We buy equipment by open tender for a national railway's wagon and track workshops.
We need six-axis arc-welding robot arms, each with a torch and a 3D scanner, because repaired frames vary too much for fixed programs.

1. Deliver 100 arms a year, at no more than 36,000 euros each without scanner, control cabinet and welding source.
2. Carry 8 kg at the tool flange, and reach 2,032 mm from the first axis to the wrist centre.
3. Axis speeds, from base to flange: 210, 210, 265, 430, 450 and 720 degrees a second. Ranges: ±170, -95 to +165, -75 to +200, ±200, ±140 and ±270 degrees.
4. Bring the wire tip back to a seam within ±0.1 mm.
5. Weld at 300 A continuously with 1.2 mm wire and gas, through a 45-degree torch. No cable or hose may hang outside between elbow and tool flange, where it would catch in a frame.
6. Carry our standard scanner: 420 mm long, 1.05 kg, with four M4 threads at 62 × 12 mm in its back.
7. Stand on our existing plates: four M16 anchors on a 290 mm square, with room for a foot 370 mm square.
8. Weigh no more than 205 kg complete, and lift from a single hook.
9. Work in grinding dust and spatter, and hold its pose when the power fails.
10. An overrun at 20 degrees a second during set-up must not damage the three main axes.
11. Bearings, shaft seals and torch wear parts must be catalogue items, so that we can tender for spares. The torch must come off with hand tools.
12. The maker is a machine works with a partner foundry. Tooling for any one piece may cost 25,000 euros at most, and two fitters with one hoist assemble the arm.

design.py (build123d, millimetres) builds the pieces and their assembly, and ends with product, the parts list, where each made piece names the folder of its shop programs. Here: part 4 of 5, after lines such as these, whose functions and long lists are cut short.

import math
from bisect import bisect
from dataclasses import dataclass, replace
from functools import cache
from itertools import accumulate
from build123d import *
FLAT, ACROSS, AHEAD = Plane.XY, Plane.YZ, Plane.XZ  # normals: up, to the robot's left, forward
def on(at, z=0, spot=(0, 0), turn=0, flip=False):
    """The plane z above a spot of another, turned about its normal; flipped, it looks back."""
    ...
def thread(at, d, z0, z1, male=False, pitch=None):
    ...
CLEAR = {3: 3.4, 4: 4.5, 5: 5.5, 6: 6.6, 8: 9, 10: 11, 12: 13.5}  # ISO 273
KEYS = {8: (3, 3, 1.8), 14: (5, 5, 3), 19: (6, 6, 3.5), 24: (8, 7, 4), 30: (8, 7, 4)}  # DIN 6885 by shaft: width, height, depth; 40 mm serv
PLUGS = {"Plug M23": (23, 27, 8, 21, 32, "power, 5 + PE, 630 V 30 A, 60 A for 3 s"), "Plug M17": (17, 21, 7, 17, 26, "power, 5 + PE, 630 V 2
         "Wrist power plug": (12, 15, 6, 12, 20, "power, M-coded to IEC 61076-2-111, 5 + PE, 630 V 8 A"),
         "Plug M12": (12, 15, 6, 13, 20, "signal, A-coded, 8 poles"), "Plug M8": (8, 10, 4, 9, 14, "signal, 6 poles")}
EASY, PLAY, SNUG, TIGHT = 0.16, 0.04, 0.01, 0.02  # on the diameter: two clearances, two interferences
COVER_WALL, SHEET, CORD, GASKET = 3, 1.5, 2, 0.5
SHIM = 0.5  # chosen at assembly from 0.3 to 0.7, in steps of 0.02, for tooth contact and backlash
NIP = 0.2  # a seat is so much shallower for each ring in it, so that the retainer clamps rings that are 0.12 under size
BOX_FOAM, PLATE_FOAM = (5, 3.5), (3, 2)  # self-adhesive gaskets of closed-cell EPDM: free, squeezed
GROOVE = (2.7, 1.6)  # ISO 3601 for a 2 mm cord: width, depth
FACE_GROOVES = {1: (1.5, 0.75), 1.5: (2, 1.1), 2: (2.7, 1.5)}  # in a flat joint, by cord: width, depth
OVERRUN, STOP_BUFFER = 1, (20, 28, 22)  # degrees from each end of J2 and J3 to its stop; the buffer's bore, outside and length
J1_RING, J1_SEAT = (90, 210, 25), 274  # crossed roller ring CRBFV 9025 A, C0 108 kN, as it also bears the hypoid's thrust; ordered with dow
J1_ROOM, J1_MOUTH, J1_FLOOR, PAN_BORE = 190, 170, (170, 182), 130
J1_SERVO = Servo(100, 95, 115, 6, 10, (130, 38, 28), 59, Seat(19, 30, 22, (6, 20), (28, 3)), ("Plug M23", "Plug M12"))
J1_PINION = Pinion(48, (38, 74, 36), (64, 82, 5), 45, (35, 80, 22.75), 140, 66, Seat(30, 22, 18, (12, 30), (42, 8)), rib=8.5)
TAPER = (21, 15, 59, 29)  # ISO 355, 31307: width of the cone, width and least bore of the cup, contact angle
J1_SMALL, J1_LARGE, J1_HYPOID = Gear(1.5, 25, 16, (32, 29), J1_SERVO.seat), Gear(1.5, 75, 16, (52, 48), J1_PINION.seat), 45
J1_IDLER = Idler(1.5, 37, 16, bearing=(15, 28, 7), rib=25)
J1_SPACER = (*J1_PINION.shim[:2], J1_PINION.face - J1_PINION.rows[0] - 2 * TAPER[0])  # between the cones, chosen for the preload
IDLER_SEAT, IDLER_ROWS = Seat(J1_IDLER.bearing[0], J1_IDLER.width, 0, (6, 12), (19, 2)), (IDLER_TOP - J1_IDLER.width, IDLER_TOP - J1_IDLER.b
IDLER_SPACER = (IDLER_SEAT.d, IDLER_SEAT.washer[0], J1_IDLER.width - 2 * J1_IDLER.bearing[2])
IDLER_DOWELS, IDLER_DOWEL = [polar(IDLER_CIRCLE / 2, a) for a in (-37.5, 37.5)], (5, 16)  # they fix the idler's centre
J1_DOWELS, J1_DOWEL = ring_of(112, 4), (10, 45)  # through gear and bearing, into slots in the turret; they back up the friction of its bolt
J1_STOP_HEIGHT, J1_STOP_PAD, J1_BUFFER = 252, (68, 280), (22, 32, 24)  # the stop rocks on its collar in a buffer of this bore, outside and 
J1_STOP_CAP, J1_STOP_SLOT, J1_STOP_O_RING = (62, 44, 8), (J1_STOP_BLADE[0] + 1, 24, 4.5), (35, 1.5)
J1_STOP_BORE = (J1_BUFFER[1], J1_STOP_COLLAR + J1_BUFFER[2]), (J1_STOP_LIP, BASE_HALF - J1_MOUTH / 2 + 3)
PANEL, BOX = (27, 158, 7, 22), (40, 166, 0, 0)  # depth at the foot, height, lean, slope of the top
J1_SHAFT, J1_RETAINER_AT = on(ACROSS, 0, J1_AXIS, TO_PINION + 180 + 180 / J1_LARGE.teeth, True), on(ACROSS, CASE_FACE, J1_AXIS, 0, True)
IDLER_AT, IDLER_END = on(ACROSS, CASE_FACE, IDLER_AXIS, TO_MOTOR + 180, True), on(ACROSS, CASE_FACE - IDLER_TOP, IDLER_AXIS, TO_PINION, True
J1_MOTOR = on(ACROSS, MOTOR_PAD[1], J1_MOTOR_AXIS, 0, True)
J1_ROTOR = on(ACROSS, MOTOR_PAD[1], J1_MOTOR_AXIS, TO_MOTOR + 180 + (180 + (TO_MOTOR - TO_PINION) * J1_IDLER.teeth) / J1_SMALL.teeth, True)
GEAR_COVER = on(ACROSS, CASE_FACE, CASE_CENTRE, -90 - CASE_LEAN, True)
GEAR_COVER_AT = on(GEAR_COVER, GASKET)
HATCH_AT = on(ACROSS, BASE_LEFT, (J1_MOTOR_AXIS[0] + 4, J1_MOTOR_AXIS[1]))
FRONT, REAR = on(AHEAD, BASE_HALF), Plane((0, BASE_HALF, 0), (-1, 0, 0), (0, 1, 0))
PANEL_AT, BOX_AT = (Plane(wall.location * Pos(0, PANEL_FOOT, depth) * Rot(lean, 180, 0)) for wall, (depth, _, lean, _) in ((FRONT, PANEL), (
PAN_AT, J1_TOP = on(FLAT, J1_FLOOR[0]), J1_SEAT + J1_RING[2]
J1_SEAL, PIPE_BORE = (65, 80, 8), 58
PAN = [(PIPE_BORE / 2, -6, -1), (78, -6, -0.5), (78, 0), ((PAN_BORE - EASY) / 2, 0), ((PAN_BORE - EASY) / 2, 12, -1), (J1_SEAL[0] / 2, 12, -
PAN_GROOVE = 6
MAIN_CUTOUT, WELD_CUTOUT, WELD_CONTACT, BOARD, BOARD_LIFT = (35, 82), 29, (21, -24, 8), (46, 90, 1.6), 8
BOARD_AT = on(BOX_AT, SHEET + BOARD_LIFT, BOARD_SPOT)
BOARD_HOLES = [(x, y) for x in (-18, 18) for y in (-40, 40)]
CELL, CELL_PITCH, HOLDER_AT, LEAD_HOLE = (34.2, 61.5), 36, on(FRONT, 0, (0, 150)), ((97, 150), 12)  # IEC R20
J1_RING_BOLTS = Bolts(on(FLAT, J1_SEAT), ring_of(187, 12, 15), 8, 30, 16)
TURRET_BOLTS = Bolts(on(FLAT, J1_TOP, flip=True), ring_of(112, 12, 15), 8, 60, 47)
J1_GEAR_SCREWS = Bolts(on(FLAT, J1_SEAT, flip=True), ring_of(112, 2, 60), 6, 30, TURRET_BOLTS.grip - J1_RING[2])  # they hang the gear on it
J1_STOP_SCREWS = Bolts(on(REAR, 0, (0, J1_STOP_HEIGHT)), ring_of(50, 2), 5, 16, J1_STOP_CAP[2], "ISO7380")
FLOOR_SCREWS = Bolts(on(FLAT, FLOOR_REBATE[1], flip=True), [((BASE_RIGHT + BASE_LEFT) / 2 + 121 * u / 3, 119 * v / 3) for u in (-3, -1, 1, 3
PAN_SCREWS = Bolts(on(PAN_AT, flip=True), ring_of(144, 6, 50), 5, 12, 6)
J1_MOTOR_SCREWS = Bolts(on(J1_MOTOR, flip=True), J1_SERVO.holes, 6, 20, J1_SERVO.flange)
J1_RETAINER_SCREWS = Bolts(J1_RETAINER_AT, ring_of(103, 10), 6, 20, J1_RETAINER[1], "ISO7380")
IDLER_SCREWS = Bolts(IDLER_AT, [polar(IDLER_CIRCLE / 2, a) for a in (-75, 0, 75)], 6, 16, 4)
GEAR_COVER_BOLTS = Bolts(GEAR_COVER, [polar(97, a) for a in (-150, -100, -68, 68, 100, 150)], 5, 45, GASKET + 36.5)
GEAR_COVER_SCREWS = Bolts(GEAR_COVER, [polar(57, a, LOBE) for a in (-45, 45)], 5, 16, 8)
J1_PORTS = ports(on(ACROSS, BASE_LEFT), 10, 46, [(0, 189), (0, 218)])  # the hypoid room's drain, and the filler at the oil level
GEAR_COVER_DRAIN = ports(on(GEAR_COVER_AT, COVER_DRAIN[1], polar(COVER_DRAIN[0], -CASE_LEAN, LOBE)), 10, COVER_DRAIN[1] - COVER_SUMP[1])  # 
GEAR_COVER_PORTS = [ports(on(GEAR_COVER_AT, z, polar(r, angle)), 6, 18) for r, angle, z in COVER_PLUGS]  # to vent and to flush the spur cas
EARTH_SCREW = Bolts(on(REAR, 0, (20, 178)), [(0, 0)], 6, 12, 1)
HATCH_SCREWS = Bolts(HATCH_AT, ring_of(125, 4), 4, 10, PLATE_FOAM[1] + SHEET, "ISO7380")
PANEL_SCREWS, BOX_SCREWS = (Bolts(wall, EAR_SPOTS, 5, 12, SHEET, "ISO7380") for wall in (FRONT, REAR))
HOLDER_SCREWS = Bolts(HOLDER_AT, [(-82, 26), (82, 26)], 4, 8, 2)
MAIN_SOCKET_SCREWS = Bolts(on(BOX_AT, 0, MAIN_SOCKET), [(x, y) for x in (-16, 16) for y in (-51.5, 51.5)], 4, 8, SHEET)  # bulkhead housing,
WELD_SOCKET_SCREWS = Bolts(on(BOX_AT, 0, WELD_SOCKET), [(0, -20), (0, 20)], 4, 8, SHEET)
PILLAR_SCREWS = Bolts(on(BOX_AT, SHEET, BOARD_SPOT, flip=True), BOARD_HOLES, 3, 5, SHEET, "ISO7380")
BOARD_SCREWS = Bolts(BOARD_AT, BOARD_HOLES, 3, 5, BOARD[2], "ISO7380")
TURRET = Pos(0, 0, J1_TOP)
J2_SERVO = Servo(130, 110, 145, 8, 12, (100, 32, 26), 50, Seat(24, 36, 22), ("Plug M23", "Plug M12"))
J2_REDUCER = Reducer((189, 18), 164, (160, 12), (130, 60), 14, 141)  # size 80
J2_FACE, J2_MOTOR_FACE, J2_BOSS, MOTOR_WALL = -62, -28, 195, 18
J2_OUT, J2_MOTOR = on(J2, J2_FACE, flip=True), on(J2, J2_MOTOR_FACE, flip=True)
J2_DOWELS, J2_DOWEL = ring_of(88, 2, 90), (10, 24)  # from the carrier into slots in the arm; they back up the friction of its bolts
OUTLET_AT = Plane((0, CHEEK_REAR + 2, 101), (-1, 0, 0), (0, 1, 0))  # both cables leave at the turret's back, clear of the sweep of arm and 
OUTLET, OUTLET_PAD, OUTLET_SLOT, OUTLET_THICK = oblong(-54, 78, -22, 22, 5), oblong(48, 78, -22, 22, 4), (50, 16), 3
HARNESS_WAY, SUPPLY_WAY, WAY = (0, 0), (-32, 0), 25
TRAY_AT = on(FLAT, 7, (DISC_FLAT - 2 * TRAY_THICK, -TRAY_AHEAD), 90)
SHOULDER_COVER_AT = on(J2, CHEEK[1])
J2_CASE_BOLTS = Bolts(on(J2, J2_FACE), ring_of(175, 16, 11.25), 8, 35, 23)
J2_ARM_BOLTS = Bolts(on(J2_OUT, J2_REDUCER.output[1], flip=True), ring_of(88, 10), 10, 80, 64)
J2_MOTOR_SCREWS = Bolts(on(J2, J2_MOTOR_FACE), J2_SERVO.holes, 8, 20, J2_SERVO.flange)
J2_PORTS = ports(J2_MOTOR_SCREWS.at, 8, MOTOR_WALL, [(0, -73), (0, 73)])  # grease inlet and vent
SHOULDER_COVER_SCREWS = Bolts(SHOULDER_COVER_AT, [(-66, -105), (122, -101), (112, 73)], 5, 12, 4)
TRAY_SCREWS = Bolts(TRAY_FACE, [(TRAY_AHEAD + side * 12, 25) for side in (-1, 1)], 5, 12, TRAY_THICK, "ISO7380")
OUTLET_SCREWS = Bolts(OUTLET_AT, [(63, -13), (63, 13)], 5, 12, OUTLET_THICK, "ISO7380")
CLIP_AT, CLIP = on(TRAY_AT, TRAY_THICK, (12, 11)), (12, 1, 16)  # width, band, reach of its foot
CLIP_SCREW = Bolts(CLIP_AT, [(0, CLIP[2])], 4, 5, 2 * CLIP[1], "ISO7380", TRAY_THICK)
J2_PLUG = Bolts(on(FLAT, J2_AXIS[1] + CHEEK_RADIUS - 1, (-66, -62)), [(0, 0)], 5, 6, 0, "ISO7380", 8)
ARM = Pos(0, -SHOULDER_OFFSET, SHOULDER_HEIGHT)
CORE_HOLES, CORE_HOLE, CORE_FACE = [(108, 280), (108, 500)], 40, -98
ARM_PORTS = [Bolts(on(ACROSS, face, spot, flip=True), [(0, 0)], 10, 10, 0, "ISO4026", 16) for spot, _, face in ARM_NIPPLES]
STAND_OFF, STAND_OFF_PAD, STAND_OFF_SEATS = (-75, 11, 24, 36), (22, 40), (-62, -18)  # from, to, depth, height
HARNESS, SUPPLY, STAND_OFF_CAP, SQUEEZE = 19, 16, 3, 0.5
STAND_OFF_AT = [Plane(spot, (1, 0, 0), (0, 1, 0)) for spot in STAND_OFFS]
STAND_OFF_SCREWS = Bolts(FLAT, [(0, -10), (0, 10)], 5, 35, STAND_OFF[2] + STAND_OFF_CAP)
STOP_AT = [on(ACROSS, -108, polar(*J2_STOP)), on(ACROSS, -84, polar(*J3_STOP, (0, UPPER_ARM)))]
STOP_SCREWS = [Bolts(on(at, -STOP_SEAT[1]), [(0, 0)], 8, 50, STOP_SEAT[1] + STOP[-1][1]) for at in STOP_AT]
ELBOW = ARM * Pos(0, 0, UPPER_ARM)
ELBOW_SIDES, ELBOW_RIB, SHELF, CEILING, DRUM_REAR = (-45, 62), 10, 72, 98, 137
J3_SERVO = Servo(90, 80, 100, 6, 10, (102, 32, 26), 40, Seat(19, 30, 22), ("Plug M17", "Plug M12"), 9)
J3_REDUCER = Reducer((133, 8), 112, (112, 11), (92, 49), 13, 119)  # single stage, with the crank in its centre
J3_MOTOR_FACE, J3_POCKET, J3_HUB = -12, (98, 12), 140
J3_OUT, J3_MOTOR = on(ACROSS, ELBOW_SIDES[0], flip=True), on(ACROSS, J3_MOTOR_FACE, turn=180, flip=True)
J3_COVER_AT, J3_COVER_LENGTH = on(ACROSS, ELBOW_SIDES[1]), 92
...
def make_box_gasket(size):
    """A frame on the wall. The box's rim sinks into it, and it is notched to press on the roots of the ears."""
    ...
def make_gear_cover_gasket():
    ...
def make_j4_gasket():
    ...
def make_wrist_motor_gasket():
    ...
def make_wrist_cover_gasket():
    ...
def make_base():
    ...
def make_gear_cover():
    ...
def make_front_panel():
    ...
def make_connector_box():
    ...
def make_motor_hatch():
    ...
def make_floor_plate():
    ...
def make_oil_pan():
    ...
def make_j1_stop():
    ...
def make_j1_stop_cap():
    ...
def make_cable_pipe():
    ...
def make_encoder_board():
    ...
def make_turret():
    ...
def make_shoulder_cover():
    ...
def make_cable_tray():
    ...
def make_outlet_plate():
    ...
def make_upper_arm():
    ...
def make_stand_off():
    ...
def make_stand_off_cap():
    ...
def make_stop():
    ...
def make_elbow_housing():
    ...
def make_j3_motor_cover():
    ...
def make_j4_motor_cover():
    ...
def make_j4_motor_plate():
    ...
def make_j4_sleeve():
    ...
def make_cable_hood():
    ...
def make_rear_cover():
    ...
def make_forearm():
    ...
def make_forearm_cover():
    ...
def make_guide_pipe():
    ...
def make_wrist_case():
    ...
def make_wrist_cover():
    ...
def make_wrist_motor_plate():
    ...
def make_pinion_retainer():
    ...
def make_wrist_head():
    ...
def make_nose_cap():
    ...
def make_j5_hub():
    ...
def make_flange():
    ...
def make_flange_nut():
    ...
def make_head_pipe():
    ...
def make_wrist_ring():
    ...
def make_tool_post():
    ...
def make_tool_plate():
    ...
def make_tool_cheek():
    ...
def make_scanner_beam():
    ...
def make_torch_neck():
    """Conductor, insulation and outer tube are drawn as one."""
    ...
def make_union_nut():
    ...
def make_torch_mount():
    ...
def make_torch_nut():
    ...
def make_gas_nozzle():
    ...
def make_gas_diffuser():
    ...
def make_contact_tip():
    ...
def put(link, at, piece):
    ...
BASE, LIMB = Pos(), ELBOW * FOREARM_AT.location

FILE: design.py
# For each motor: its link, its seat, its rotor's plane, its type and the aims of its two plugs.
MOTORS = [(BASE, J1_MOTOR, J1_ROTOR, J1_SERVO, (-90, -90)), (TURRET, J2_MOTOR, J2_MOTOR, J2_SERVO, (0, -90)), (ELBOW, J3_MOTOR, J3_OUT.offset(ELBOW_SIDES[0] - J3_MOTOR_FACE), J3_SERVO, (0, 0)),
          (ELBOW, J4_MOTOR, J4_ROTOR, J4_SERVO, (-60, -72)), (WRIST, J5_MOTOR, J5_ROTOR, WRIST_SERVO, (180, 180)), (WRIST, J6_MOTOR, J6_ROTOR, WRIST_SERVO, (180, 180))]
PLUG_AT = [[(servo.plugs[k], link * at.location * on(servo.socket(k), turn=aims[k]).location) for k in (0, 1)] for link, at, _, servo, aims in MOTORS]
J1_ENDS = on(J1_ROTOR, J1_SERVO.reach), on(J1_SHAFT, J1_PINION.tip)
J1_CONES = on(J1_SHAFT, J1_PINION.rows[0]), on(J1_SHAFT, J1_PINION.face, flip=True)
J4_ENDS = on(J4_ROTOR, J4_SERVO.reach), on(J4_SHAFT, J4_PINION.tip)
WRIST_ENDS = [*(on(at, WRIST_SERVO.reach) for at in (J5_ROTOR, J6_ROTOR)), *(on(at, J5_PINION.tip) for at in (J5_SHAFT, J6_SHAFT))]
CROSS_END = on(J5, CROSS_TIP)
SCREWS = {
    "J1 bearing bolt": (BASE, J1_RING_BOLTS), "Turret bolt": (BASE, TURRET_BOLTS), "Pan screw": (BASE, PAN_SCREWS), "J1 motor screw": (BASE, J1_MOTOR_SCREWS),
    "J1 retainer screw": (BASE, J1_RETAINER_SCREWS), "J1 motor end screw": (BASE, replace(J1_SERVO.seat.bolt, at=J1_ENDS[0])), "J1 pinion end screw": (BASE, replace(J1_PINION.seat.bolt, at=J1_ENDS[1])),
    "Gear cover bolt": (BASE, GEAR_COVER_BOLTS), "Gear cover screw": (BASE, GEAR_COVER_SCREWS), "J1 gear screw": (BASE, J1_GEAR_SCREWS), "J1 stop screw": (BASE, J1_STOP_SCREWS), "Earth screw": (BASE, EARTH_SCREW),
    "Idler screw": (BASE, IDLER_SCREWS), "Idler end screw": (BASE, replace(IDLER_SEAT.bolt, at=IDLER_END)), "Gear cover plug": (BASE, *GEAR_COVER_PORTS), "Floor screw": (BASE, FLOOR_SCREWS),
    "J1 oil plug": (BASE, J1_PORTS, GEAR_COVER_DRAIN), "J2 grease plug": (TURRET, J2_PORTS), "Arm plug": (ARM, *ARM_PORTS), "J3 grease plug": (ELBOW, *J3_PORTS), "J4 oil plug": (ELBOW, *J4_PORTS),
    "Hatch screw": (BASE, HATCH_SCREWS), "Panel screw": (BASE, PANEL_SCREWS), "Box screw": (BASE, BOX_SCREWS), "Holder screw": (BASE, HOLDER_SCREWS),
    "Socket screw": (BASE, MAIN_SOCKET_SCREWS, WELD_SOCKET_SCREWS), "Pillar screw": (BASE, PILLAR_SCREWS), "Board screw": (BASE, BOARD_SCREWS),
    "J2 case bolt": (TURRET, J2_CASE_BOLTS), "J2 arm bolt": (TURRET, J2_ARM_BOLTS), "J2 motor screw": (TURRET, J2_MOTOR_SCREWS), "Shoulder cover screw": (TURRET, SHOULDER_COVER_SCREWS),
    "Tray screw": (TURRET, TRAY_SCREWS), "Clip screw": (TURRET, CLIP_SCREW), "Outlet screw": (TURRET, OUTLET_SCREWS), "Blanking screw": (TURRET, J2_PLUG),
    "Stand-off screw": (ARM, *(replace(STAND_OFF_SCREWS, at=at) for at in STAND_OFF_AT)), "Stop screw": (ARM, *STOP_SCREWS),
    "J3 case bolt": (ELBOW, J3_CASE_BOLTS), "J3 arm bolt": (ELBOW, J3_ARM_BOLTS), "J3 motor screw": (ELBOW, J3_MOTOR_SCREWS), "J3 cover screw": (ELBOW, J3_COVER_SCREWS),
    "J4 bearing bolt": (ELBOW, J4_RING_BOLTS), "Forearm bolt": (ELBOW, FOREARM_BOLTS), "Sleeve screw": (ELBOW, SLEEVE_SCREWS), "Rear cover screw": (ELBOW, REAR_COVER_SCREWS),
    "J4 retainer screw": (ELBOW, J4_RETAINER_SCREWS), "J4 end screw": (ELBOW, *(replace(J4_PINION.seat.bolt, at=at) for at in J4_ENDS)), "J4 plate screw": (ELBOW, J4_PLATE_SCREWS),
    "J4 motor screw": (ELBOW, J4_MOTOR_SCREWS), "J4 cover screw": (ELBOW, J4_COVER_SCREWS), "Junction screw": (ELBOW, JUNCTION_SCREWS), "Feeder screw": (ELBOW, FEEDER_SCREWS), "Hood screw": (ELBOW, HOOD_SCREWS),
    "Forearm cover screw": (LIMB, BAY_SCREWS), "Wrist bolt": (WRIST, WRIST_BOLTS), "Wrist motor screw": (WRIST, WRIST_MOTOR_SCREWS), "Wrist plate screw": (WRIST, WRIST_PLATE_SCREWS),
    "Wrist end screw": (WRIST, *(replace(WRIST_SEAT.bolt, at=at) for at in (*WRIST_ENDS, CROSS_END))), "J5 retainer screw": (WRIST, J5_RETAINER_SCREWS), "J5 gear screw": (WRIST, J5_GEAR_SCREWS),
    "Hub screw": (WRIST, HUB_SCREWS), "Nose screw": (WRIST, NOSE_SCREWS), "Wrist cover screw": (WRIST, WRIST_COVER_SCREWS), "Wrist oil screw": (WRIST, *OIL_PLUGS),
    "Post screw": (TOOL, POST_SCREWS), "Tool plate screw": (TOOL, PLATE_SCREWS), "Cheek screw": (TOOL, CHEEK_SCREWS), "Beam screw": (TOOL, BEAM_SCREWS),
    "Scanner screw": (TOOL, SCANNER_SCREWS)}


def screws(name):
    link, *sets = SCREWS[name]
    return [screw for bolts in sets for screw in bolts.fitted(link)]


def seal_washers(link, bolts):
    return [put(link, on(bolts.at, bolts.grip, spot, flip=True), make_seal_washer(bolts.d)) for spot in bolts.spots]


def face_ring(link, at, size):
    """An O-ring in its groove under a joint face."""
    return put(link, on(at, -FACE_GROOVES[size[1]][1] / 2), make_face_ring(*size))


def dowels(link, at, spots, size):
    """Dowels with their middles in a plane."""
    return [put(link, on(at, -size[1] / 2, spot), make_dowel(*size)) for spot in spots]


def plugs(name):
    return [place * make_plug(name) for pair in PLUG_AT for kind, place in pair if kind == name]


if __name__ == "__main__":
    assembly = Compound(children=[
        make_base(),  # Base-1
        put(BASE, J1_SHAFT, make_hypoid_pinion(J1_PINION)),  # J1 hypoid pinion-1
        *[put(BASE, at, make_taper_ring(False)) for at in J1_CONES],  # J1 pinion bearing inner
        *[put(BASE, at, make_taper_ring(True)) for at in J1_CONES],  # J1 pinion bearing outer
        put(BASE, on(J1_CONES[0], TAPER[0]), make_shim(*J1_SPACER)),  # J1 pinion spacer-1
        put(BASE, on(J1_SHAFT, J1_PINION.rows[0] - SHIM), make_shim(*J1_PINION.shim)),  # J1 pinion shim-1
        put(BASE, J1_RETAINER_AT, make_j1_retainer()),  # J1 retainer-1
        *screws("J1 retainer screw"),  # J1 retainer screw
        put(BASE, on(FLAT, J1_SEAT), make_j1_ring_gear()),  # J1 ring gear-1
        put(BASE, J1_GEAR_SCREWS.at, make_j1_gear_shim()),  # J1 gear shim-1
        *dowels(BASE, on(FLAT, J1_SEAT + J1_RING[2] / 2), J1_DOWELS, J1_DOWEL),  # J1 dowel
        *screws("J1 gear screw"),  # J1 gear screw
        put(BASE, J1_STOP_SCREWS.at, make_j1_stop()),  # J1 stop-1
        put(BASE, on(J1_STOP_SCREWS.at, -J1_STOP_BORE[0][1]), make_ring(*J1_BUFFER)),  # J1 stop buffer-1
        put(BASE, J1_STOP_SCREWS.at, make_j1_stop_cap()),  # J1 stop cap-1
        face_ring(BASE, on(J1_STOP_SCREWS.at, flip=True), J1_STOP_O_RING),  # J1 stop O-ring-1
        *screws("J1 stop screw"),  # J1 stop screw
        put(BASE, on(FLAT, J1_SEAT), make_j1_inner_ring()),  # J1 bearing inner-1
        put(BASE, on(FLAT, J1_SEAT), make_roller_ring(J1_RING, True, J1_RING_BOLTS.seen_from(on(FLAT, J1_SEAT)))),  # J1 bearing outer-1
        *screws("J1 bearing bolt"),  # J1 bearing bolt
        put(BASE, PAN_AT, make_oil_pan()),  # Oil pan-1
        put(BASE, on(PAN_AT, PAN_GROOVE), make_o_ring(PAN_BORE)),  # Pan O-ring-1
        put(BASE, on(PAN_AT, PAN[-1][1]), make_cable_pipe()),  # Cable pipe-1
        *screws("Pan screw"),  # Pan screw
        put(BASE, J1_MOTOR, make_stator(J1_SERVO)),  # J1 stator-1
        put(BASE, J1_ROTOR, make_rotor(J1_SERVO)),  # J1 rotor-1
        put(BASE, J1_MOTOR, make_brake(J1_SERVO)),  # J1 brake-1
        put(BASE, J1_MOTOR, make_encoder(J1_SERVO)),  # J1 encoder-1
        put(BASE, on(J1_MOTOR, 3), make_o_ring(J1_SERVO.pilot)),  # J1 motor O-ring-1
        *screws("J1 motor screw"),  # J1 motor screw
        put(BASE, J1_ENDS[0], make_gear(J1_SMALL)),  # J1 motor gear-1
        put(BASE, J1_ENDS[1], make_gear(J1_LARGE)),  # J1 driven gear-1
        put(BASE, J1_ENDS[0], make_key(J1_SERVO.seat)),  # J1 motor key-1
        put(BASE, J1_ENDS[1], make_key(J1_PINION.seat)),  # J1 pinion key-1
        put(BASE, J1_ENDS[0], make_end_washer(J1_SERVO.seat)),  # J1 motor washer-1
        put(BASE, J1_ENDS[1], make_end_washer(J1_PINION.seat)),  # J1 pinion washer-1
        *screws("J1 motor end screw"),  # J1 motor end screw
        *screws("J1 pinion end screw"),  # J1 pinion end screw
        put(BASE, IDLER_AT, make_idler_post()),  # Idler post-1
        *dowels(BASE, IDLER_AT, IDLER_DOWELS, IDLER_DOWEL),  # Idler dowel
        *screws("Idler screw"),  # Idler screw
        put(BASE, IDLER_END, make_j1_idler()),  # J1 idler-1
        *[put(BASE, on(IDLER_AT, z), make_bearing_ring(J1_IDLER.bearing, False)) for z in IDLER_ROWS],  # Idler bearing inner
        *[put(BASE, on(IDLER_AT, z), make_bearing_ring(J1_IDLER.bearing, True)) for z in IDLER_ROWS],  # Idler bearing outer
        put(BASE, on(IDLER_AT, IDLER_ROWS[1], flip=True), make_shim(*IDLER_SPACER)),  # Idler spacer-1
        put(BASE, IDLER_END, make_end_washer(IDLER_SEAT)),  # Idler washer-1
        *screws("Idler end screw"),  # Idler end screw
        *screws("J1 oil plug"),  # J1 oil plug
        put(BASE, EARTH_SCREW.at, make_earth_lug()),  # Earth lug-1
        *screws("Earth screw"),  # Earth screw
        put(BASE, on(FRONT, 0, LEAD_HOLE[0]), make_grommet(LEAD_HOLE[1], 3, 8)),  # Cell lead grommet-1
        put(BASE, GEAR_COVER, make_gear_cover_gasket()),  # Gear cover gasket-1
        put(BASE, GEAR_COVER_AT, make_gear_cover()),  # Gear cover-1
        *screws("Gear cover bolt"),  # Gear cover bolt
        *screws("Gear cover screw"),  # Gear cover screw
        *screws("Gear cover plug"),  # Gear cover plug
        put(BASE, FLOOR_SCREWS.at, make_floor_gasket()),  # Floor gasket-1
        put(BASE, on(FLOOR_SCREWS.at, PLATE_FOAM[1]), make_floor_plate()),  # Floor plate-1
        *screws("Floor screw"),  # Floor screw
        put(BASE, HATCH_AT, make_hatch_gasket()),  # Hatch gasket-1
        put(BASE, on(HATCH_AT, PLATE_FOAM[1]), make_motor_hatch()),  # Motor hatch-1
        *screws("Hatch screw"),  # Hatch screw
        put(BASE, HOLDER_AT, make_cell_holder()),  # Cell holder-1
        *[put(HOLDER_AT.location, on(AHEAD, side * CELL[1] / 2, ((k - 1.5) * CELL_PITCH, 2 + CELL[0] / 2), flip=side > 0), make_cell()) for k, side in enumerate((-1, 1, -1, 1))],  # Cell
        *screws("Holder screw"),  # Holder screw
        put(BASE, FRONT, make_box_gasket(PANEL)),  # Panel gasket-1
        put(BASE, REAR, make_box_gasket(BOX)),  # Box gasket-1
        put(BASE, PANEL_AT, make_front_panel()),  # Front panel-1
        *screws("Panel screw"),  # Panel screw
        put(BASE, BOX_AT, make_connector_box()),  # Connector box-1
        *screws("Box screw"),  # Box screw
        put(BASE, MAIN_SOCKET_SCREWS.at, make_main_socket()),  # Main socket-1
        put(BASE, WELD_SOCKET_SCREWS.at, make_weld_socket()),  # Welding socket-1
        put(BASE, WELD_SOCKET_SCREWS.at, make_weld_contact()),  # Welding contact-1
        *screws("Socket screw"),  # Socket screw
        *[put(BASE, on(BOARD_AT, -BOARD_LIFT, spot), make_nut(3, 5.5, BOARD_LIFT)) for spot in BOARD_HOLES],  # Board pillar
        *screws("Pillar screw"),  # Pillar screw
        put(BASE, BOARD_AT, make_encoder_board()),  # Encoder board-1
        *screws("Board screw"),  # Board screw

        TURRET * make_turret(),  # Turret-1
        put(TURRET, on(FLAT, J1_SEAL[2], flip=True), make_lip_seal(*J1_SEAL)),  # J1 seal-1
        *screws("Turret bolt"),  # Turret bolt
        put(TURRET, J2_OUT, make_j2_reducer_case()),  # J2 reducer case-1
        put(TURRET, J2_OUT, make_reducer_carrier(J2_REDUCER, J2_ARM_BOLTS.seen_from(J2_OUT), J2_SERVO, J2_DOWELS)),  # J2 reducer carrier-1
        put(TURRET, J2_OUT, make_reducer_crank(J2_REDUCER, J2_SERVO, J2_FACE - J2_MOTOR_FACE)),  # J2 reducer crank-1

        *[put(TURRET, on(J2_OUT, z), make_reducer_disc(J2_REDUCER, J2_ARM_BOLTS, J2_SERVO)) for z in disc_rows(J2_REDUCER)[0]],  # J2 reducer disc
        *[put(TURRET, on(J2_OUT, z), make_reducer_bearing(J2_REDUCER)) for z in reducer_rows(J2_REDUCER)[0]],  # J2 reducer bearing
        put(TURRET, on(J2_OUT, -J2_REDUCER.pilot[1] / 2), make_o_ring(J2_REDUCER.pilot[0])),  # J2 reducer O-ring-1
        *screws("J2 case bolt"),  # J2 case bolt
        *screws("Blanking screw"),  # Blanking screw
        *screws("J2 grease plug"),  # J2 grease plug
        put(TURRET, OUTLET_AT, make_outlet_plate()),  # Outlet plate-1
        *screws("Outlet screw"),  # Outlet screw
        put(TURRET, on(OUTLET_AT, OUTLET_THICK, HARNESS_WAY), make_grommet(WAY, HARNESS, 6)),  # Harness grommet-1
        put(TURRET, on(OUTLET_AT, OUTLET_THICK, SUPPLY_WAY), make_grommet(WAY, SUPPLY, 6)),  # Supply grommet-1
        put(TURRET, J2_MOTOR, make_stator(J2_SERVO)),  # J2 stator-1
        put(TURRET, J2_MOTOR, make_rotor(J2_SERVO)),  # J2 rotor-1
        put(TURRET, J2_MOTOR, make_brake(J2_SERVO)),  # J2 brake-1
        put(TURRET, J2_MOTOR, make_encoder(J2_SERVO)),  # J2 encoder-1
        put(TURRET, on(J2_MOTOR, J2_SERVO.reach), make_key(J2_SERVO.seat)),  # J2 key-1
        put(TURRET, on(J2_MOTOR, 3), make_o_ring(J2_SERVO.pilot)),  # J2 motor O-ring-1
        *screws("J2 motor screw"),  # J2 motor screw
        put(TURRET, SHOULDER_COVER_AT, make_shoulder_cover()),  # Shoulder cover-1
        *screws("Shoulder cover screw"),  # Shoulder cover screw
        put(TURRET, TRAY_AT, make_cable_tray()),  # Cable tray-1
        *screws("Tray screw"),  # Tray screw
        put(TURRET, CLIP_AT, make_cable_clip()),  # Cable clip-1
        *screws("Clip screw"),  # Clip screw

        ARM * make_upper_arm(),  # Upper arm-1
        *screws("J2 arm bolt"),  # J2 arm bolt
        *dowels(TURRET, J2_ARM_BOLTS.at, J2_DOWELS, J2_DOWEL),  # J2 dowel
        *[put(ARM, on(ACROSS, CORE_FACE, spot), make_core_plug()) for spot in CORE_HOLES],  # Core plug
        *seal_washers(TURRET, J2_ARM_BOLTS),  # J2 seal washer
        *screws("Arm plug"),  # Arm plug
        *[put(ARM, at, make_stand_off()) for at in STAND_OFF_AT],  # Stand-off
        *[put(ARM, on(at, STAND_OFF[2]), make_stand_off_cap()) for at in STAND_OFF_AT],  # Stand-off cap
        *screws("Stand-off screw"),  # Stand-off screw
        *[put(ARM, at, make_stop()) for at in STOP_AT],  # Stop
        *[put(ARM, at, make_ring(*STOP_BUFFER)) for at in STOP_AT],  # Stop buffer
        *screws("Stop screw"),  # Stop screw

        ELBOW * make_elbow_housing(),  # Elbow housing-1
        put(ELBOW, J3_OUT, make_reducer_case(J3_REDUCER, J3_CASE_BOLTS.seen_from(J3_OUT), False)),  # J3 reducer case-1
        put(ELBOW, J3_OUT, make_reducer_carrier(J3_REDUCER, J3_ARM_BOLTS.seen_from(J3_OUT), J3_SERVO)),  # J3 reducer carrier-1
        put(ELBOW, J3_OUT, make_reducer_crank(J3_REDUCER, J3_SERVO, ELBOW_SIDES[0] - J3_MOTOR_FACE)),  # J3 reducer crank-1
        *[put(ELBOW, on(J3_OUT, z), make_reducer_disc(J3_REDUCER, J3_ARM_BOLTS, J3_SERVO)) for z in disc_rows(J3_REDUCER)[0]],  # J3 reducer disc
        *[put(ELBOW, on(J3_OUT, z), make_reducer_bearing(J3_REDUCER)) for z in reducer_rows(J3_REDUCER)[0]],  # J3 reducer bearing
        put(ELBOW, on(J3_OUT, -J3_REDUCER.pilot[1] / 2), make_o_ring(J3_REDUCER.pilot[0])),  # J3 reducer O-ring-1
        *screws("J3 case bolt"),  # J3 case bolt
        *screws("J3 arm bolt"),  # J3 arm bolt
        *seal_washers(ELBOW, J3_ARM_BOLTS),  # J3 seal washer
        *screws("J3 grease plug"),  # J3 grease plug
        *screws("J4 oil plug"),  # J4 oil plug
        *[put(ELBOW, on(FLAT, z, spot, flip=z > SHELF), make_grommet(hole, 10.2, 10)) for z, (spot, hole) in ((SHELF, SHELF_WAY), (CEILING, CHAMBER_WAY))],  # Elbow grommet
        put(ELBOW, J3_MOTOR, make_stator(J3_SERVO)),  # J3 stator-1
        put(ELBOW, MOTORS[2][2], make_rotor(J3_SERVO)),  # J3 rotor-1
        put(ELBOW, J3_MOTOR, make_brake(J3_SERVO)),  # J3 brake-1
        put(ELBOW, J3_MOTOR, make_encoder(J3_SERVO)),  # J3 encoder-1
        put(ELBOW, on(MOTORS[2][2], J3_SERVO.reach), make_key(J3_SERVO.seat)),  # J3 key-1
        put(ELBOW, on(J3_MOTOR, 3), make_o_ring(J3_SERVO.pilot)),  # J3 motor O-ring-1
        *screws("J3 motor screw"),  # J3 motor screw
        put(ELBOW, J3_COVER_AT, make_j3_motor_cover()),  # J3 motor cover-1
        *screws("J3 cover screw"),  # J3 cover screw
        put(ELBOW, FOREARM_BOLTS.at, make_roller_ring(J4_RING, False, replace(FOREARM_BOLTS, at=FLAT))),  # J4 bearing inner-1
        put(ELBOW, J4_RING_BOLTS.at, make_roller_ring(J4_RING, True, replace(J4_RING_BOLTS, at=FLAT))),  # J4 bearing outer-1
        *screws("J4 bearing bolt"),  # J4 bearing bolt
        put(ELBOW, on(DRUM_AT, DRUM_LENGTH, flip=True), make_lip_seal(*J4_FRONT_SEAL)),  # J4 front seal-1
        put(ELBOW, on(DRUM_AT, CHAMBER), make_lip_seal(*J4_MIDDLE_SEAL)),  # J4 middle seal-1
        put(ELBOW, on(DRUM_AT, REAR_COVER[3][1]), make_lip_seal(*J4_REAR_SEAL)),  # J4 rear seal-1
        put(ELBOW, DRUM_AT, make_j4_ring_gear()),  # J4 ring gear-1
        put(ELBOW, on(FOREARM_BOLTS.at, J4_RING[2]), make_j4_gear_shim()),  # J4 gear shim-1
        put(ELBOW, J4_SHAFT, make_hypoid_pinion(J4_PINION)),  # J4 hypoid pinion-1
        *[put(ELBOW, on(J4_SHAFT, z), make_bearing_ring(J4_PINION.bearing, False)) for z in J4_PINION.rows],  # J4 pinion bearing inner
        *[put(ELBOW, on(J4_SHAFT, z), make_bearing_ring(J4_PINION.bearing, True)) for z in J4_PINION.rows],  # J4 pinion bearing outer
        put(ELBOW, on(J4_SHAFT, J4_PINION.rows[0] - SHIM), make_shim(*J4_PINION.shim)),  # J4 pinion shim-1
        put(ELBOW, on(J4_SHAFT, J4_PINION.face), make_retainer(J4_RETAINER, J4_RETAINER_SCREWS)),  # J4 retainer-1
        *screws("J4 retainer screw"),  # J4 retainer screw
        put(ELBOW, J4_ENDS[0], make_gear(J4_SMALL)),  # J4 motor gear-1
        put(ELBOW, J4_ENDS[1], make_gear(J4_LARGE)),  # J4 driven gear-1
        put(ELBOW, J4_ENDS[0], make_key(J4_SERVO.seat)),  # J4 motor key-1
        put(ELBOW, J4_ENDS[1], make_key(J4_PINION.seat)),  # J4 pinion key-1
        *[put(ELBOW, at, make_end_washer(J4_PINION.seat)) for at in J4_ENDS],  # J4 end washer
        *screws("J4 end screw"),  # J4 end screw
        put(ELBOW, J4_PLATE_AT, make_j4_gasket()),  # J4 gasket-1
        put(ELBOW, J4_PLATE_AT, make_j4_motor_plate()),  # J4 motor plate-1
        *dowels(ELBOW, J4_PLATE_AT, J4_DOWELS, J4_DOWEL),  # J4 dowel
        *screws("J4 plate screw"),  # J4 plate screw
        put(ELBOW, J4_MOTOR, make_stator(J4_SERVO)),  # J4 stator-1
        put(ELBOW, J4_ROTOR, make_rotor(J4_SERVO)),  # J4 rotor-1
        put(ELBOW, J4_MOTOR, make_brake(J4_SERVO)),  # J4 brake-1
        put(ELBOW, J4_MOTOR, make_encoder(J4_SERVO)),  # J4 encoder-1
        put(ELBOW, on(J4_MOTOR, 3), make_o_ring(J4_SERVO.pilot)),  # J4 motor O-ring-1
        *screws("J4 motor screw"),  # J4 motor screw
        put(ELBOW, J4_COVER_AT, make_j4_motor_cover()),  # J4 motor cover-1
        *screws("J4 cover screw"),  # J4 cover screw
        put(ELBOW, DRUM_AT, make_j4_sleeve()),  # J4 sleeve-1
        face_ring(ELBOW, SLEEVE_SCREWS.at, SLEEVE_O_RING),  # Sleeve O-ring-1
        *seal_washers(ELBOW, SLEEVE_SCREWS),  # J4 seal washer
        *screws("Sleeve screw"),  # Sleeve screw
        put(ELBOW, DRUM_AT, make_rear_cover()),  # Rear cover-1
        *screws("Rear cover screw"),  # Rear cover screw
        put(ELBOW, JUNCTION_AT, make_junction()),  # Junction box-1
        *screws("Junction screw"),  # Junction screw
        put(ELBOW, FEEDER_AT, make_feeder()),  # Wire feeder-1
        *screws("Feeder screw"),  # Feeder screw
        put(ELBOW, FEEDER_AT, make_cable_hood()),  # Cable hood-1
        *screws("Hood screw"),  # Hood screw

        LIMB * make_forearm(),  # Forearm-1
        put(LIMB, on(FLAT, COLLAR[1] - SEAL_RACE[2]), make_seal_race()),  # Seal race-1
        *screws("Forearm bolt"),  # Forearm bolt
        put(ELBOW, on(DRUM_AT, PIPE_START), make_guide_pipe()),  # Guide pipe-1
        LIMB * make_forearm_cover(),  # Forearm cover-1
        *screws("Forearm cover screw"),  # Forearm cover screw
        WRIST * make_wrist_case(),  # Wrist case-1
        *dowels(WRIST, WRIST_FACE, WRIST_DOWELS, WRIST_DOWEL),  # Wrist dowel
        *screws("Wrist bolt"),  # Wrist bolt
        *screws("Wrist oil screw"),  # Wrist oil screw
        put(WRIST, J5_SHAFT, make_hypoid_pinion(J5_PINION)),  # J5 hypoid pinion-1
        put(WRIST, J6_SHAFT, make_hypoid_pinion(J6_PINION)),  # J6 hypoid pinion-1
        *[put(WRIST, on(at, z), make_bearing_ring(J5_PINION.bearing, False)) for at in (J5_SHAFT, J6_SHAFT) for z in J5_PINION.rows],  # Wrist pinion bearing inner
        *[put(WRIST, on(at, z), make_bearing_ring(J5_PINION.bearing, True)) for at in (J5_SHAFT, J6_SHAFT) for z in J5_PINION.rows],  # Wrist pinion bearing outer
        *[put(WRIST, on(at, J5_PINION.rows[0] - SHIM), make_shim(*J5_PINION.shim)) for at in (J5_SHAFT, J6_SHAFT)],  # Wrist pinion shim
        *[put(WRIST, on(at, J5_PINION.needle[0]), make_ring(J5_PINION.needle[1] + PLAY, *J5_PINION.needle[2:])) for at in (J5_SHAFT, J6_SHAFT)],  # Needle bearing
        *[put(WRIST, on(at, J5_PINION.face), make_pinion_retainer()) for at in (J5_SHAFT, J6_SHAFT)],  # Pinion retainer
        *[put(WRIST, at, make_gear(WRIST_GEAR)) for at in WRIST_ENDS],  # Wrist gear
        *[put(WRIST, at, make_key(WRIST_SEAT)) for at in WRIST_ENDS],  # Wrist key
        *[put(WRIST, at, make_end_washer(WRIST_SEAT)) for at in WRIST_ENDS],  # Wrist end washer
        *screws("Wrist end screw"),  # Wrist end screw
        put(WRIST, WRIST_FACE, make_wrist_motor_gasket()),  # Wrist motor gasket-1
        put(WRIST, WRIST_FACE, make_wrist_motor_plate()),  # Wrist motor plate-1
        *screws("Wrist plate screw"),  # Wrist plate screw
        *dowels(WRIST, WRIST_FACE, PLATE_DOWELS, PLATE_DOWEL),  # Plate dowel
        *[put(WRIST, at, make_stator(WRIST_SERVO)) for at in (J5_MOTOR, J6_MOTOR)],  # Wrist stator
        *[put(WRIST, at, make_rotor(WRIST_SERVO)) for at in (J5_ROTOR, J6_ROTOR)],  # Wrist rotor
        *[put(WRIST, at, make_brake(WRIST_SERVO)) for at in (J5_MOTOR, J6_MOTOR)],  # Wrist brake
        *[put(WRIST, at, make_encoder(WRIST_SERVO)) for at in (J5_MOTOR, J6_MOTOR)],  # Wrist encoder
        *[put(WRIST, on(at, 3), make_o_ring(WRIST_SERVO.pilot)) for at in (J5_MOTOR, J6_MOTOR)],  # Wrist motor O-ring
        *screws("Wrist motor screw"),  # Wrist motor screw
        *plugs("Plug M23"),  # Plug M23
        *plugs("Plug M17"),  # Plug M17
        *plugs("Wrist power plug"),  # Wrist power plug
        *plugs("Plug M12"),  # Plug M12
        *plugs("Plug M8"),  # Plug M8
        put(WRIST, on(J5, PRONG_INNER), make_lip_seal(*J5_SEAL)),  # J5 seal-1
        put(WRIST, on(J5, J5_SEAT), make_roller_ring(J5_RING, False)),  # J5 bearing inner-1
        put(WRIST, on(J5, J5_SEAT), make_roller_ring(J5_RING, True)),  # J5 bearing outer-1
        put(WRIST, on(J5, J5_SEAT + J5_RING[2]), make_retainer(J5_RETAINER, J5_RETAINER_SCREWS)),  # J5 retainer-1
        *screws("J5 retainer screw"),  # J5 retainer screw
        put(WRIST, on(J5, J5_SEAT + J5_RING[2]), make_shim(*J5_SHIM)),  # J5 gear shim-1
        put(WRIST, J5, make_j5_ring_gear()),  # J5 ring gear-1
        *screws("J5 gear screw"),  # J5 gear screw
        put(WRIST, J5, make_j6_ring_gear()),  # J6 ring gear-1
        put(WRIST, CROSS_END, make_end_washer(CROSS_SEAT)),  # Cross washer-1
        put(WRIST, WRIST_COVER_AT, make_wrist_cover_gasket()),  # Wrist cover gasket-1
        put(WRIST, on(WRIST_COVER_AT, GASKET), make_wrist_cover()),  # Wrist cover-1
        *screws("Wrist cover screw"),  # Wrist cover screw
        WRIST * make_wrist_head(),  # Wrist head-1
        put(WRIST, J5, make_j5_hub()),  # J5 hub-1
        face_ring(WRIST, on(HUB_SCREWS.at, flip=True), HUB_O_RING),  # Hub O-ring-1
        *screws("Hub screw"),  # Hub screw
        *[put(WRIST, on(J5, z), make_bearing_ring(CROSS_BEARING, False)) for z in CROSS_ROWS],  # Cross bearing inner
        *[put(WRIST, on(J5, z), make_bearing_ring(CROSS_BEARING, True)) for z in CROSS_ROWS],  # Cross bearing outer
        put(WRIST, on(J5, CROSS_GAP), make_shim(*CROSS_SPACER)),  # Cross spacer-1
        *[put(WRIST, on(J5, z), make_shim(*CROSS_SHIM)) for z in (CROSS_ROWS[0] - SHIM, HUB_NOSE)],  # Cross shim
        put(WRIST, J5, make_cross_gear()),  # Cross gear-1
        put(WRIST, AHEAD, make_flange_gear()),  # Flange gear-1
        *[put(WRIST * AHEAD.location, on(at, -GEAR_PIN_DEPTH), make_dowel(*GEAR_PIN)) for at in GEAR_PIN_AT],  # Gear pin
        put(WRIST, AHEAD, make_flange_nut()),  # Flange nut-1
        put(WRIST, AHEAD, make_head_pipe()),  # Head pipe-1
        put(WRIST, on(AHEAD, TAIL_SPAN[0] - 2), make_x_ring()),  # Pipe seal-1
        put(WRIST, on(AHEAD, J6_FRONT + NOSE_CAP[1], flip=True), make_lip_seal(*J6_SEAL)),  # J6 seal-1
        face_ring(WRIST, on(NOSE_SCREWS.at, NIP / 2, flip=True), NOSE_O_RING),  # Nose O-ring-1
        put(WRIST, on(AHEAD, J6_SEAT), make_roller_ring(J6_RING, False)),  # J6 bearing inner-1
        put(WRIST, on(AHEAD, J6_SEAT), make_roller_ring(J6_RING, True)),  # J6 bearing outer-1
        put(WRIST, on(AHEAD, WRIST_RING_SEAT[1]), make_wrist_ring()),  # Wrist ring-1
        put(WRIST, on(AHEAD, J6_FRONT), make_nose_cap()),  # Nose cap-1
        *screws("Nose screw"),  # Nose screw
        put(WRIST, AHEAD, make_flange()),  # Flange-1

        TOOL * make_tool_post(),  # Tool post-1
        *dowels(TOOL, FLAT, TOOL_DOWELS, TOOL_DOWEL) + dowels(TOOL, TORCH_AT, [TORCH_KEY], TOOL_DOWEL),  # Tool dowel
        *screws("Post screw"),  # Post screw
        put(TOOL, PLATE_AT, make_tool_plate()),  # Tool plate-1
        *screws("Tool plate screw"),  # Tool plate screw
        *[put(TOOL, at, make_tool_cheek()) for at in CHEEK_AT],  # Tool cheek
        *screws("Cheek screw"),  # Cheek screw
        put(TOOL, BEAM_AT, make_scanner_beam()),  # Scanner beam-1
        *screws("Beam screw"),  # Beam screw
        put(TOOL, SCANNER_AT, make_scanner()),  # Scanner-1
        *screws("Scanner screw"),  # Scanner screw
        put(TOOL, TORCH_AT, make_torch_mount()),  # Torch mount-1
        put(TOOL, on(FLAT, POST_RECESS[1] - TORCH_NUT[1], TORCH_AXIS), make_torch_nut()),  # Torch nut-1
        put(TOOL, on(TORCH_AT, MOUNT_SPAN[0]), make_cable_nipple()),  # Cable nipple-1
        put(TOOL, on(TORCH_AT, MOUNT_SPAN[0]), make_nipple_boot()),  # Nipple boot-1
        put(TOOL, TORCH_AT, make_torch_neck()),  # Torch neck-1
        put(TOOL, TORCH_AT, make_union_nut()),  # Union nut-1
        put(TOOL, TIP_AT, make_ring(*INSULATOR)),  # Nozzle insulator-1
        put(TOOL, TIP_AT, make_gas_diffuser()),  # Gas diffuser-1
        put(TOOL, on(TIP_AT, TIP_SEAT), make_contact_tip()),  # Contact tip-1
        put(TOOL, TIP_AT, make_gas_nozzle()),  # Gas nozzle-1
    ])

    YELLOW, BLACK, GREY, TORCH_GREY, STEEL = "#f6ee00 paint", "#303030 paint", "#a4a4a8 paint", "#808080 paint", "steel"
    CAST, BAR, GEAR_STEEL, PLATE = "aluminium A356", "aluminium 6061-T6", "alloy steel 42CrMo4", "mild steel S235"
    MADE = {"Base": ("cast iron", BLACK), "Gear cover": (CAST, BLACK), "Turret": ("ductile iron", YELLOW), "Upper arm": ("cast iron", YELLOW),
            **dict.fromkeys(("Elbow housing", "Forearm", "Wrist case", "Wrist head"), (CAST, YELLOW)),
            **dict.fromkeys(("Front panel", "Connector box", "Motor hatch", "Floor plate"), ("steel DC01", BLACK)), "Cable tray": ("structural steel S355", BLACK),
            **dict.fromkeys(("Outlet plate", "Stand-off cap"), ("structural steel S355", YELLOW)),
            **dict.fromkeys(("Gear cover gasket", "J4 gasket", "Wrist motor gasket", "Wrist cover gasket"), ("card", "card")),  # oil-proof gasket paper
            **dict.fromkeys(("Panel gasket", "Box gasket", "Hatch gasket", "Floor gasket"), ("foam", "black rubber")),
            **dict.fromkeys(("Shoulder cover", "J3 motor cover", "J4 motor cover"), ("ABS V0", "#f6ee00 plastic")),
            **dict.fromkeys(("Forearm cover", "Stand-off", "Cable hood"), ("PA12", YELLOW)),  # flame-retardant grade, V-0
            **dict.fromkeys(("Rear cover", "Wrist cover"), (BAR, YELLOW)), "Nose cap": ("steel C45", YELLOW), "J1 stop cap": ("steel C45", BLACK),
            **dict.fromkeys(("J4 motor plate", "J4 sleeve", "Guide pipe", "Wrist motor plate"), (BAR, "aluminium")),
            **dict.fromkeys(("Tool post", "Tool plate", "Tool cheek", "Scanner beam"), (BAR, GREY)),
            **dict.fromkeys(("J1 motor gear", "J1 idler", "J1 driven gear", "J4 motor gear", "J4 driven gear", "Wrist gear"), ("case-hardening steel 16MnCr5", STEEL)),
            **dict.fromkeys(("J1 gear shim", "J4 gear shim"), ("spring steel", STEEL)), "J5 retainer": (PLATE, STEEL),
            **dict.fromkeys(("J1 retainer", "J4 retainer", "Pinion retainer"), (GEAR_STEEL, STEEL)),
            **dict.fromkeys(("Oil pan", "Cable pipe", "Idler post", "Head pipe", "Flange nut", "Torch nut"), ("steel C45", STEEL)),
            **dict.fromkeys(("Flange", "J1 stop"), (GEAR_STEEL, "blackened steel")),
            "Stop": (GEAR_STEEL, YELLOW), "J5 hub": (GEAR_STEEL, STEEL), "Wrist ring": ("PTFE", "white plastic"), "Encoder board": ("FR4", "green plastic")}
    pieces = {name: {"folder": name.lower().replace(" ", "_").replace("-", "_"), "material": material, "finish": finish} for name, (material, finish) in MADE.items()}

    def unit(bought, *parts):
        """The parts (name, grams, finish) of what is bought as one."""
        pieces.update({name: {"bought": bought, "grams": grams, "finish": finish} for name, grams, finish in parts})

    for name, (_, bolts, *_) in SCREWS.items():
        pieces[name] = {"bought": f"{bolts.kind} M{bolts.d}x{bolts.length}", "finish": "blackened steel"}  # class 12.9; button and countersunk heads 10.9
    for name in ("Arm plug", "J3 grease plug", "J4 oil plug", "J3 case bolt", "Stop screw", "Stand-off screw", "Junction screw", "Forearm cover screw", "Wrist cover screw", "Wrist oil screw", "Nose screw"):
        pieces[name]["finish"] = YELLOW
    for axis, rating, grams in (("J1", "2 kW 6.4 N m", (3900, 1700, 1100, 300)), ("J2", "2.2 kW 7 N m", (4600, 2100, 1400, 400)), ("J3", "1 kW 3.2 N m", (2400, 1000, 800, 250)),
                                ("J4", "400 W 1.27 N m", (800, 350, 350, 100)), ("Wrist", "150 W 0.48 N m", (420, 170, 160, 50))):
        unit(f"AC servo motor 200 V {rating} with shaft oil seal, 24 V brake and absolute encoder", *zip((f"{axis} {part}" for part in ("stator", "rotor", "brake", "encoder")), grams, ("black paint", STEEL, "black paint", "#c0281e plastic")))
    for axis, rating, grams in (("J2", f"784 N m, ratio {J2_REDUCER.ratio}", (2300, 2900, 450, 1200, 650)), ("J3", f"317 N m, ratio {J3_REDUCER.ratio}", (1050, 1280, 280, 470, 120))):
        unit(f"cycloidal reducer {rating}", *zip((f"{axis} reducer {part}" for part in ("case", "carrier", "crank", "disc", "bearing")), grams, (YELLOW, YELLOW, STEEL, STEEL, STEEL)))
    for axis, ratio, grams in (("J1", J1_HYPOID, (3300, 900)), ("J4", J4_HYPOID, (1700, 155)), ("J5", J5_HYPOID, (105, 165)), ("J6", J6_HYPOID, (85, 165))):
        unit(f"hypoid reducer set, lapped, ratio {ratio}", (f"{axis} ring gear", grams[0], STEEL), (f"{axis} hypoid pinion", grams[1], STEEL))
    for axis, kind, size, grams in (("J1", "CRBFV 9025 A", J1_RING, 4900), ("J4", "RU124", J4_RING, 2600), ("J5", "RA5008", J5_RING, 80), ("J6", "RA6008", J6_RING, 90)):
        unit("crossed roller bearing {} UU {} x {} x {}".format(kind, *size), (f"{axis} bearing inner", 0.4 * grams, STEEL), (f"{axis} bearing outer", 0.6 * grams, "blackened steel"))
    unit("tapered roller bearing 31307, {} x {} x {}".format(*J1_PINION.bearing), ("J1 pinion bearing inner", 355, STEEL), ("J1 pinion bearing outer", 165, STEEL))
    for name, kind, size, grams in (("J4 pinion", "angular contact ball bearing 7203 B DB", J4_PINION.bearing, 65), ("Wrist pinion", "angular contact ball bearing 7000 A DB", J5_PINION.bearing, 19),
                                    ("Cross", "angular contact ball bearing 7902 A5", CROSS_BEARING, 15), ("Idler", "deep groove ball bearing 6902 C3", J1_IDLER.bearing, 16)):
        unit("{}, {} x {} x {}".format(kind, *size), (f"{name} bearing inner", 0.4 * grams, STEEL), (f"{name} bearing outer", 0.6 * grams, STEEL))
    unit("drawn cup needle roller bearing HK1210, {} x {} x {}".format(*J5_PINION.needle[1:]), ("Needle bearing", 5, STEEL))
    unit("inner ring IR {} x {} x {}, 60 HRC, ground without lead".format(*SEAL_RACE), ("Seal race", 410, STEEL))

    for name, size in (("J1 pinion shim", J1_PINION.shim), ("J4 pinion shim", J4_PINION.shim), ("Wrist pinion shim", J5_PINION.shim), ("J5 gear shim", J5_SHIM), ("Cross shim", CROSS_SHIM), ("Cross spacer", CROSS_SPACER),
                       ("J1 pinion spacer", J1_SPACER), ("Idler spacer", IDLER_SPACER)):
        pieces[name] = {"bought": "ground shim ring {} x {} x {:g}, graded in steps of 0.02".format(*size), "material": "spring steel", "finish": STEEL}
    pieces["Pipe seal"] = {"bought": "rotary X-ring {} x {}".format(*X_RING), "material": "rubber FKM", "finish": "black rubber"}
    for name, size in (("Sleeve", SLEEVE_O_RING), ("Hub", HUB_O_RING), ("Nose", NOSE_O_RING), ("J1 stop", J1_STOP_O_RING)):
        pieces[f"{name} O-ring"] = {"bought": "ORING {}x{}".format(*size), "material": "rubber NBR"}
    for name, size in (("J1 seal", J1_SEAL), ("J4 front seal", J4_FRONT_SEAL), ("J4 middle seal", J4_MIDDLE_SEAL), ("J4 rear seal", J4_REAR_SEAL), ("J5 seal", J5_SEAL), ("J6 seal", J6_SEAL)):
        pieces[name] = {"bought": "radial shaft seal DIN 3760 {} x {} x {}".format(*size), "material": "rubber NBR", "finish": "black rubber"}
    for name, d in (("Pan", PAN_BORE), ("J1 motor", J1_SERVO.pilot), ("J2 motor", J2_SERVO.pilot), ("J3 motor", J3_SERVO.pilot), ("J4 motor", J4_SERVO.pilot), ("Wrist motor", WRIST_SERVO.pilot),
                    ("J2 reducer", J2_REDUCER.pilot[0]), ("J3 reducer", J3_REDUCER.pilot[0])):
        pieces[f"{name} O-ring"] = {"bought": f"ORING {d - 2 * GROOVE[1]:g}x{CORD}", "material": "rubber NBR"}
    for name, seat in (("J1 motor", J1_SERVO.seat), ("J1 pinion", J1_PINION.seat), ("J2", J2_SERVO.seat), ("J3", J3_SERVO.seat), ("J4 motor", J4_SERVO.seat), ("J4 pinion", J4_PINION.seat), ("Wrist", WRIST_SEAT)):
        pieces[f"{name} key"] = {"bought": "parallel key DIN 6885 A {} x {} x {}".format(*KEYS[seat.d][:2], seat.key), "material": "steel C45", "finish": STEEL}
    for name, seat in (("J1 motor", J1_SERVO.seat), ("J1 pinion", J1_PINION.seat), ("J4 end", J4_PINION.seat), ("Wrist end", WRIST_SEAT), ("Cross", CROSS_SEAT), ("Idler", IDLER_SEAT)):
        pieces[f"{name} washer"] = {"bought": "hardened shaft-end washer {} x {} x {}".format(CLEAR[seat.screw[0]], *seat.washer), "material": "steel C45", "finish": STEEL}
    for name, (d, _, screwed, *_, rating) in PLUGS.items():
        pieces[name] = {"bought": f"keyed angled plug M{d} x 1, {rating}", "grams": round(d ** 3 / 150), "finish": "black plastic", "threads": [thread(FLAT, d, 1, screwed, pitch=1)]}
    unit("mitre gearbox set, ground, module {}, {} teeth".format(*MITRE), ("Cross gear", 210, STEEL), ("Flange gear", 200, STEEL))
    unit("battery holder for 4 D cells, 6 V", ("Cell holder", 90, "black plastic"))
    unit("alkaline D cell LR20 1.5 V", ("Cell", 140, "nickel"))
    unit("heavy-duty modular connector, size 16B, 400 V 40 A, with signal and Ethernet inserts", ("Main socket", 320, "grey paint"))
    unit("insulated panel socket 350 A with gas passage, IEC 60974-12", ("Welding socket", 40, "black plastic"), ("Welding contact", 70, "brass"))
    unit("insulated robot torch mount 350 A with keyed neck socket", ("Torch mount", 110, TORCH_GREY))
    unit("exchangeable robot torch neck, 45 degrees, gas-cooled, 350 A at 100 % duty, with union nut", ("Torch neck", 620, TORCH_GREY), ("Union nut", 45, TORCH_GREY))
    for name, bought, material, finish in (("Nozzle insulator", "ceramic spatter guard", "ceramic", "white plastic"), ("Gas diffuser", "tip holder M10 to M6", "brass C360", "brass"),
                                           ("Contact tip", "contact tip M6 x 28 for 1.2 mm wire, CuCrZr", "copper", "copper"), ("Gas nozzle", "screw-on gas nozzle, 14 mm", "copper", "nickel")):
        pieces[name] = {"bought": f"torch wear part: {bought}", "material": material, "finish": finish}
    pieces["Welding socket"]["material"], pieces["Welding contact"]["material"] = "PA6-GF30 V0", "brass C360"
    unit("junction box with cable gland M25 and plug-in terminals", ("Junction box", 150, YELLOW))
    unit("robot wire feeder 24 V 100 W, insulated from its foot, with encoder, reversing speed controller on CAN and gas solenoid valve", ("Wire feeder", 2800, BLACK))
    unit("structured-light 3D scanner, 24 V, gigabit Ethernet", ("Scanner", 1050, "#d7d7d7 paint"))
    pieces["Core plug"] = {"bought": f"push-in plug {CORE_HOLE}", "material": "silicone", "finish": "#f6ee00 plastic"}
    for name, size in (("Stop buffer", STOP_BUFFER), ("J1 stop buffer", J1_BUFFER)):
        pieces[name] = {"bought": "polyurethane buffer sleeve {} x {} x {}, 95 Shore A".format(*size), "material": "TPU", "finish": "#f6ee00 plastic"}
    pieces["Nipple boot"] = {"bought": "insulating boot for the power pin, 2 mm wall, 200 C", "material": "silicone", "finish": "#808080 plastic"}
    pieces["Cable clip"] = {"bought": f"P-clip DIN 3016 {HARNESS} x {CLIP[0]}", "material": "steel DC01", "finish": "blackened steel"}
    for name, hole in (("Harness", WAY), ("Supply", WAY), ("Cell lead", LEAD_HOLE[1]), ("Elbow", SHELF_WAY[1])):
        pieces[f"{name} grommet"] = {"bought": f"slit cable grommet for a {hole} mm hole", "material": "rubber NBR", "finish": "black rubber"}
    for axis, bolts in (("J2", J2_ARM_BOLTS), ("J3", J3_ARM_BOLTS), ("J4", SLEEVE_SCREWS)):
        pieces[f"{axis} seal washer"] = {"bought": f"high-tensile bonded seal washer M{bolts.d}", "material": GEAR_STEEL, "finish": STEEL}
    pieces["Earth lug"] = {"bought": "ring terminal DIN 46234 6-6", "material": "copper", "finish": "tin"}
    pieces["Cable nipple"] = {"bought": "endless swivel power pin M14 x 1, 350 A, for 60 mm2 torch cable", "material": "copper", "finish": "copper", "threads": [thread(FLAT, NIPPLE_THREAD[0], 0, NIPPLE[0], True, NIPPLE_THREAD[1])]}
    pieces["Board pillar"] = {"bought": f"hexagon spacer M3 x {BOARD_LIFT}", "material": "brass C360", "finish": "brass", "threads": [thread(FLAT, 3, 0, BOARD_LIFT)]}
    for name, size in (("J1 dowel", J1_DOWEL), ("Idler dowel", IDLER_DOWEL), ("J2 dowel", J2_DOWEL), ("J4 dowel", J4_DOWEL), ("Wrist dowel", WRIST_DOWEL), ("Plate dowel", PLATE_DOWEL), ("Gear pin", GEAR_PIN), ("Tool dowel", TOOL_DOWEL)):
        pieces[name] = {"bought": "ISO2338 {}x{}".format(*size)}
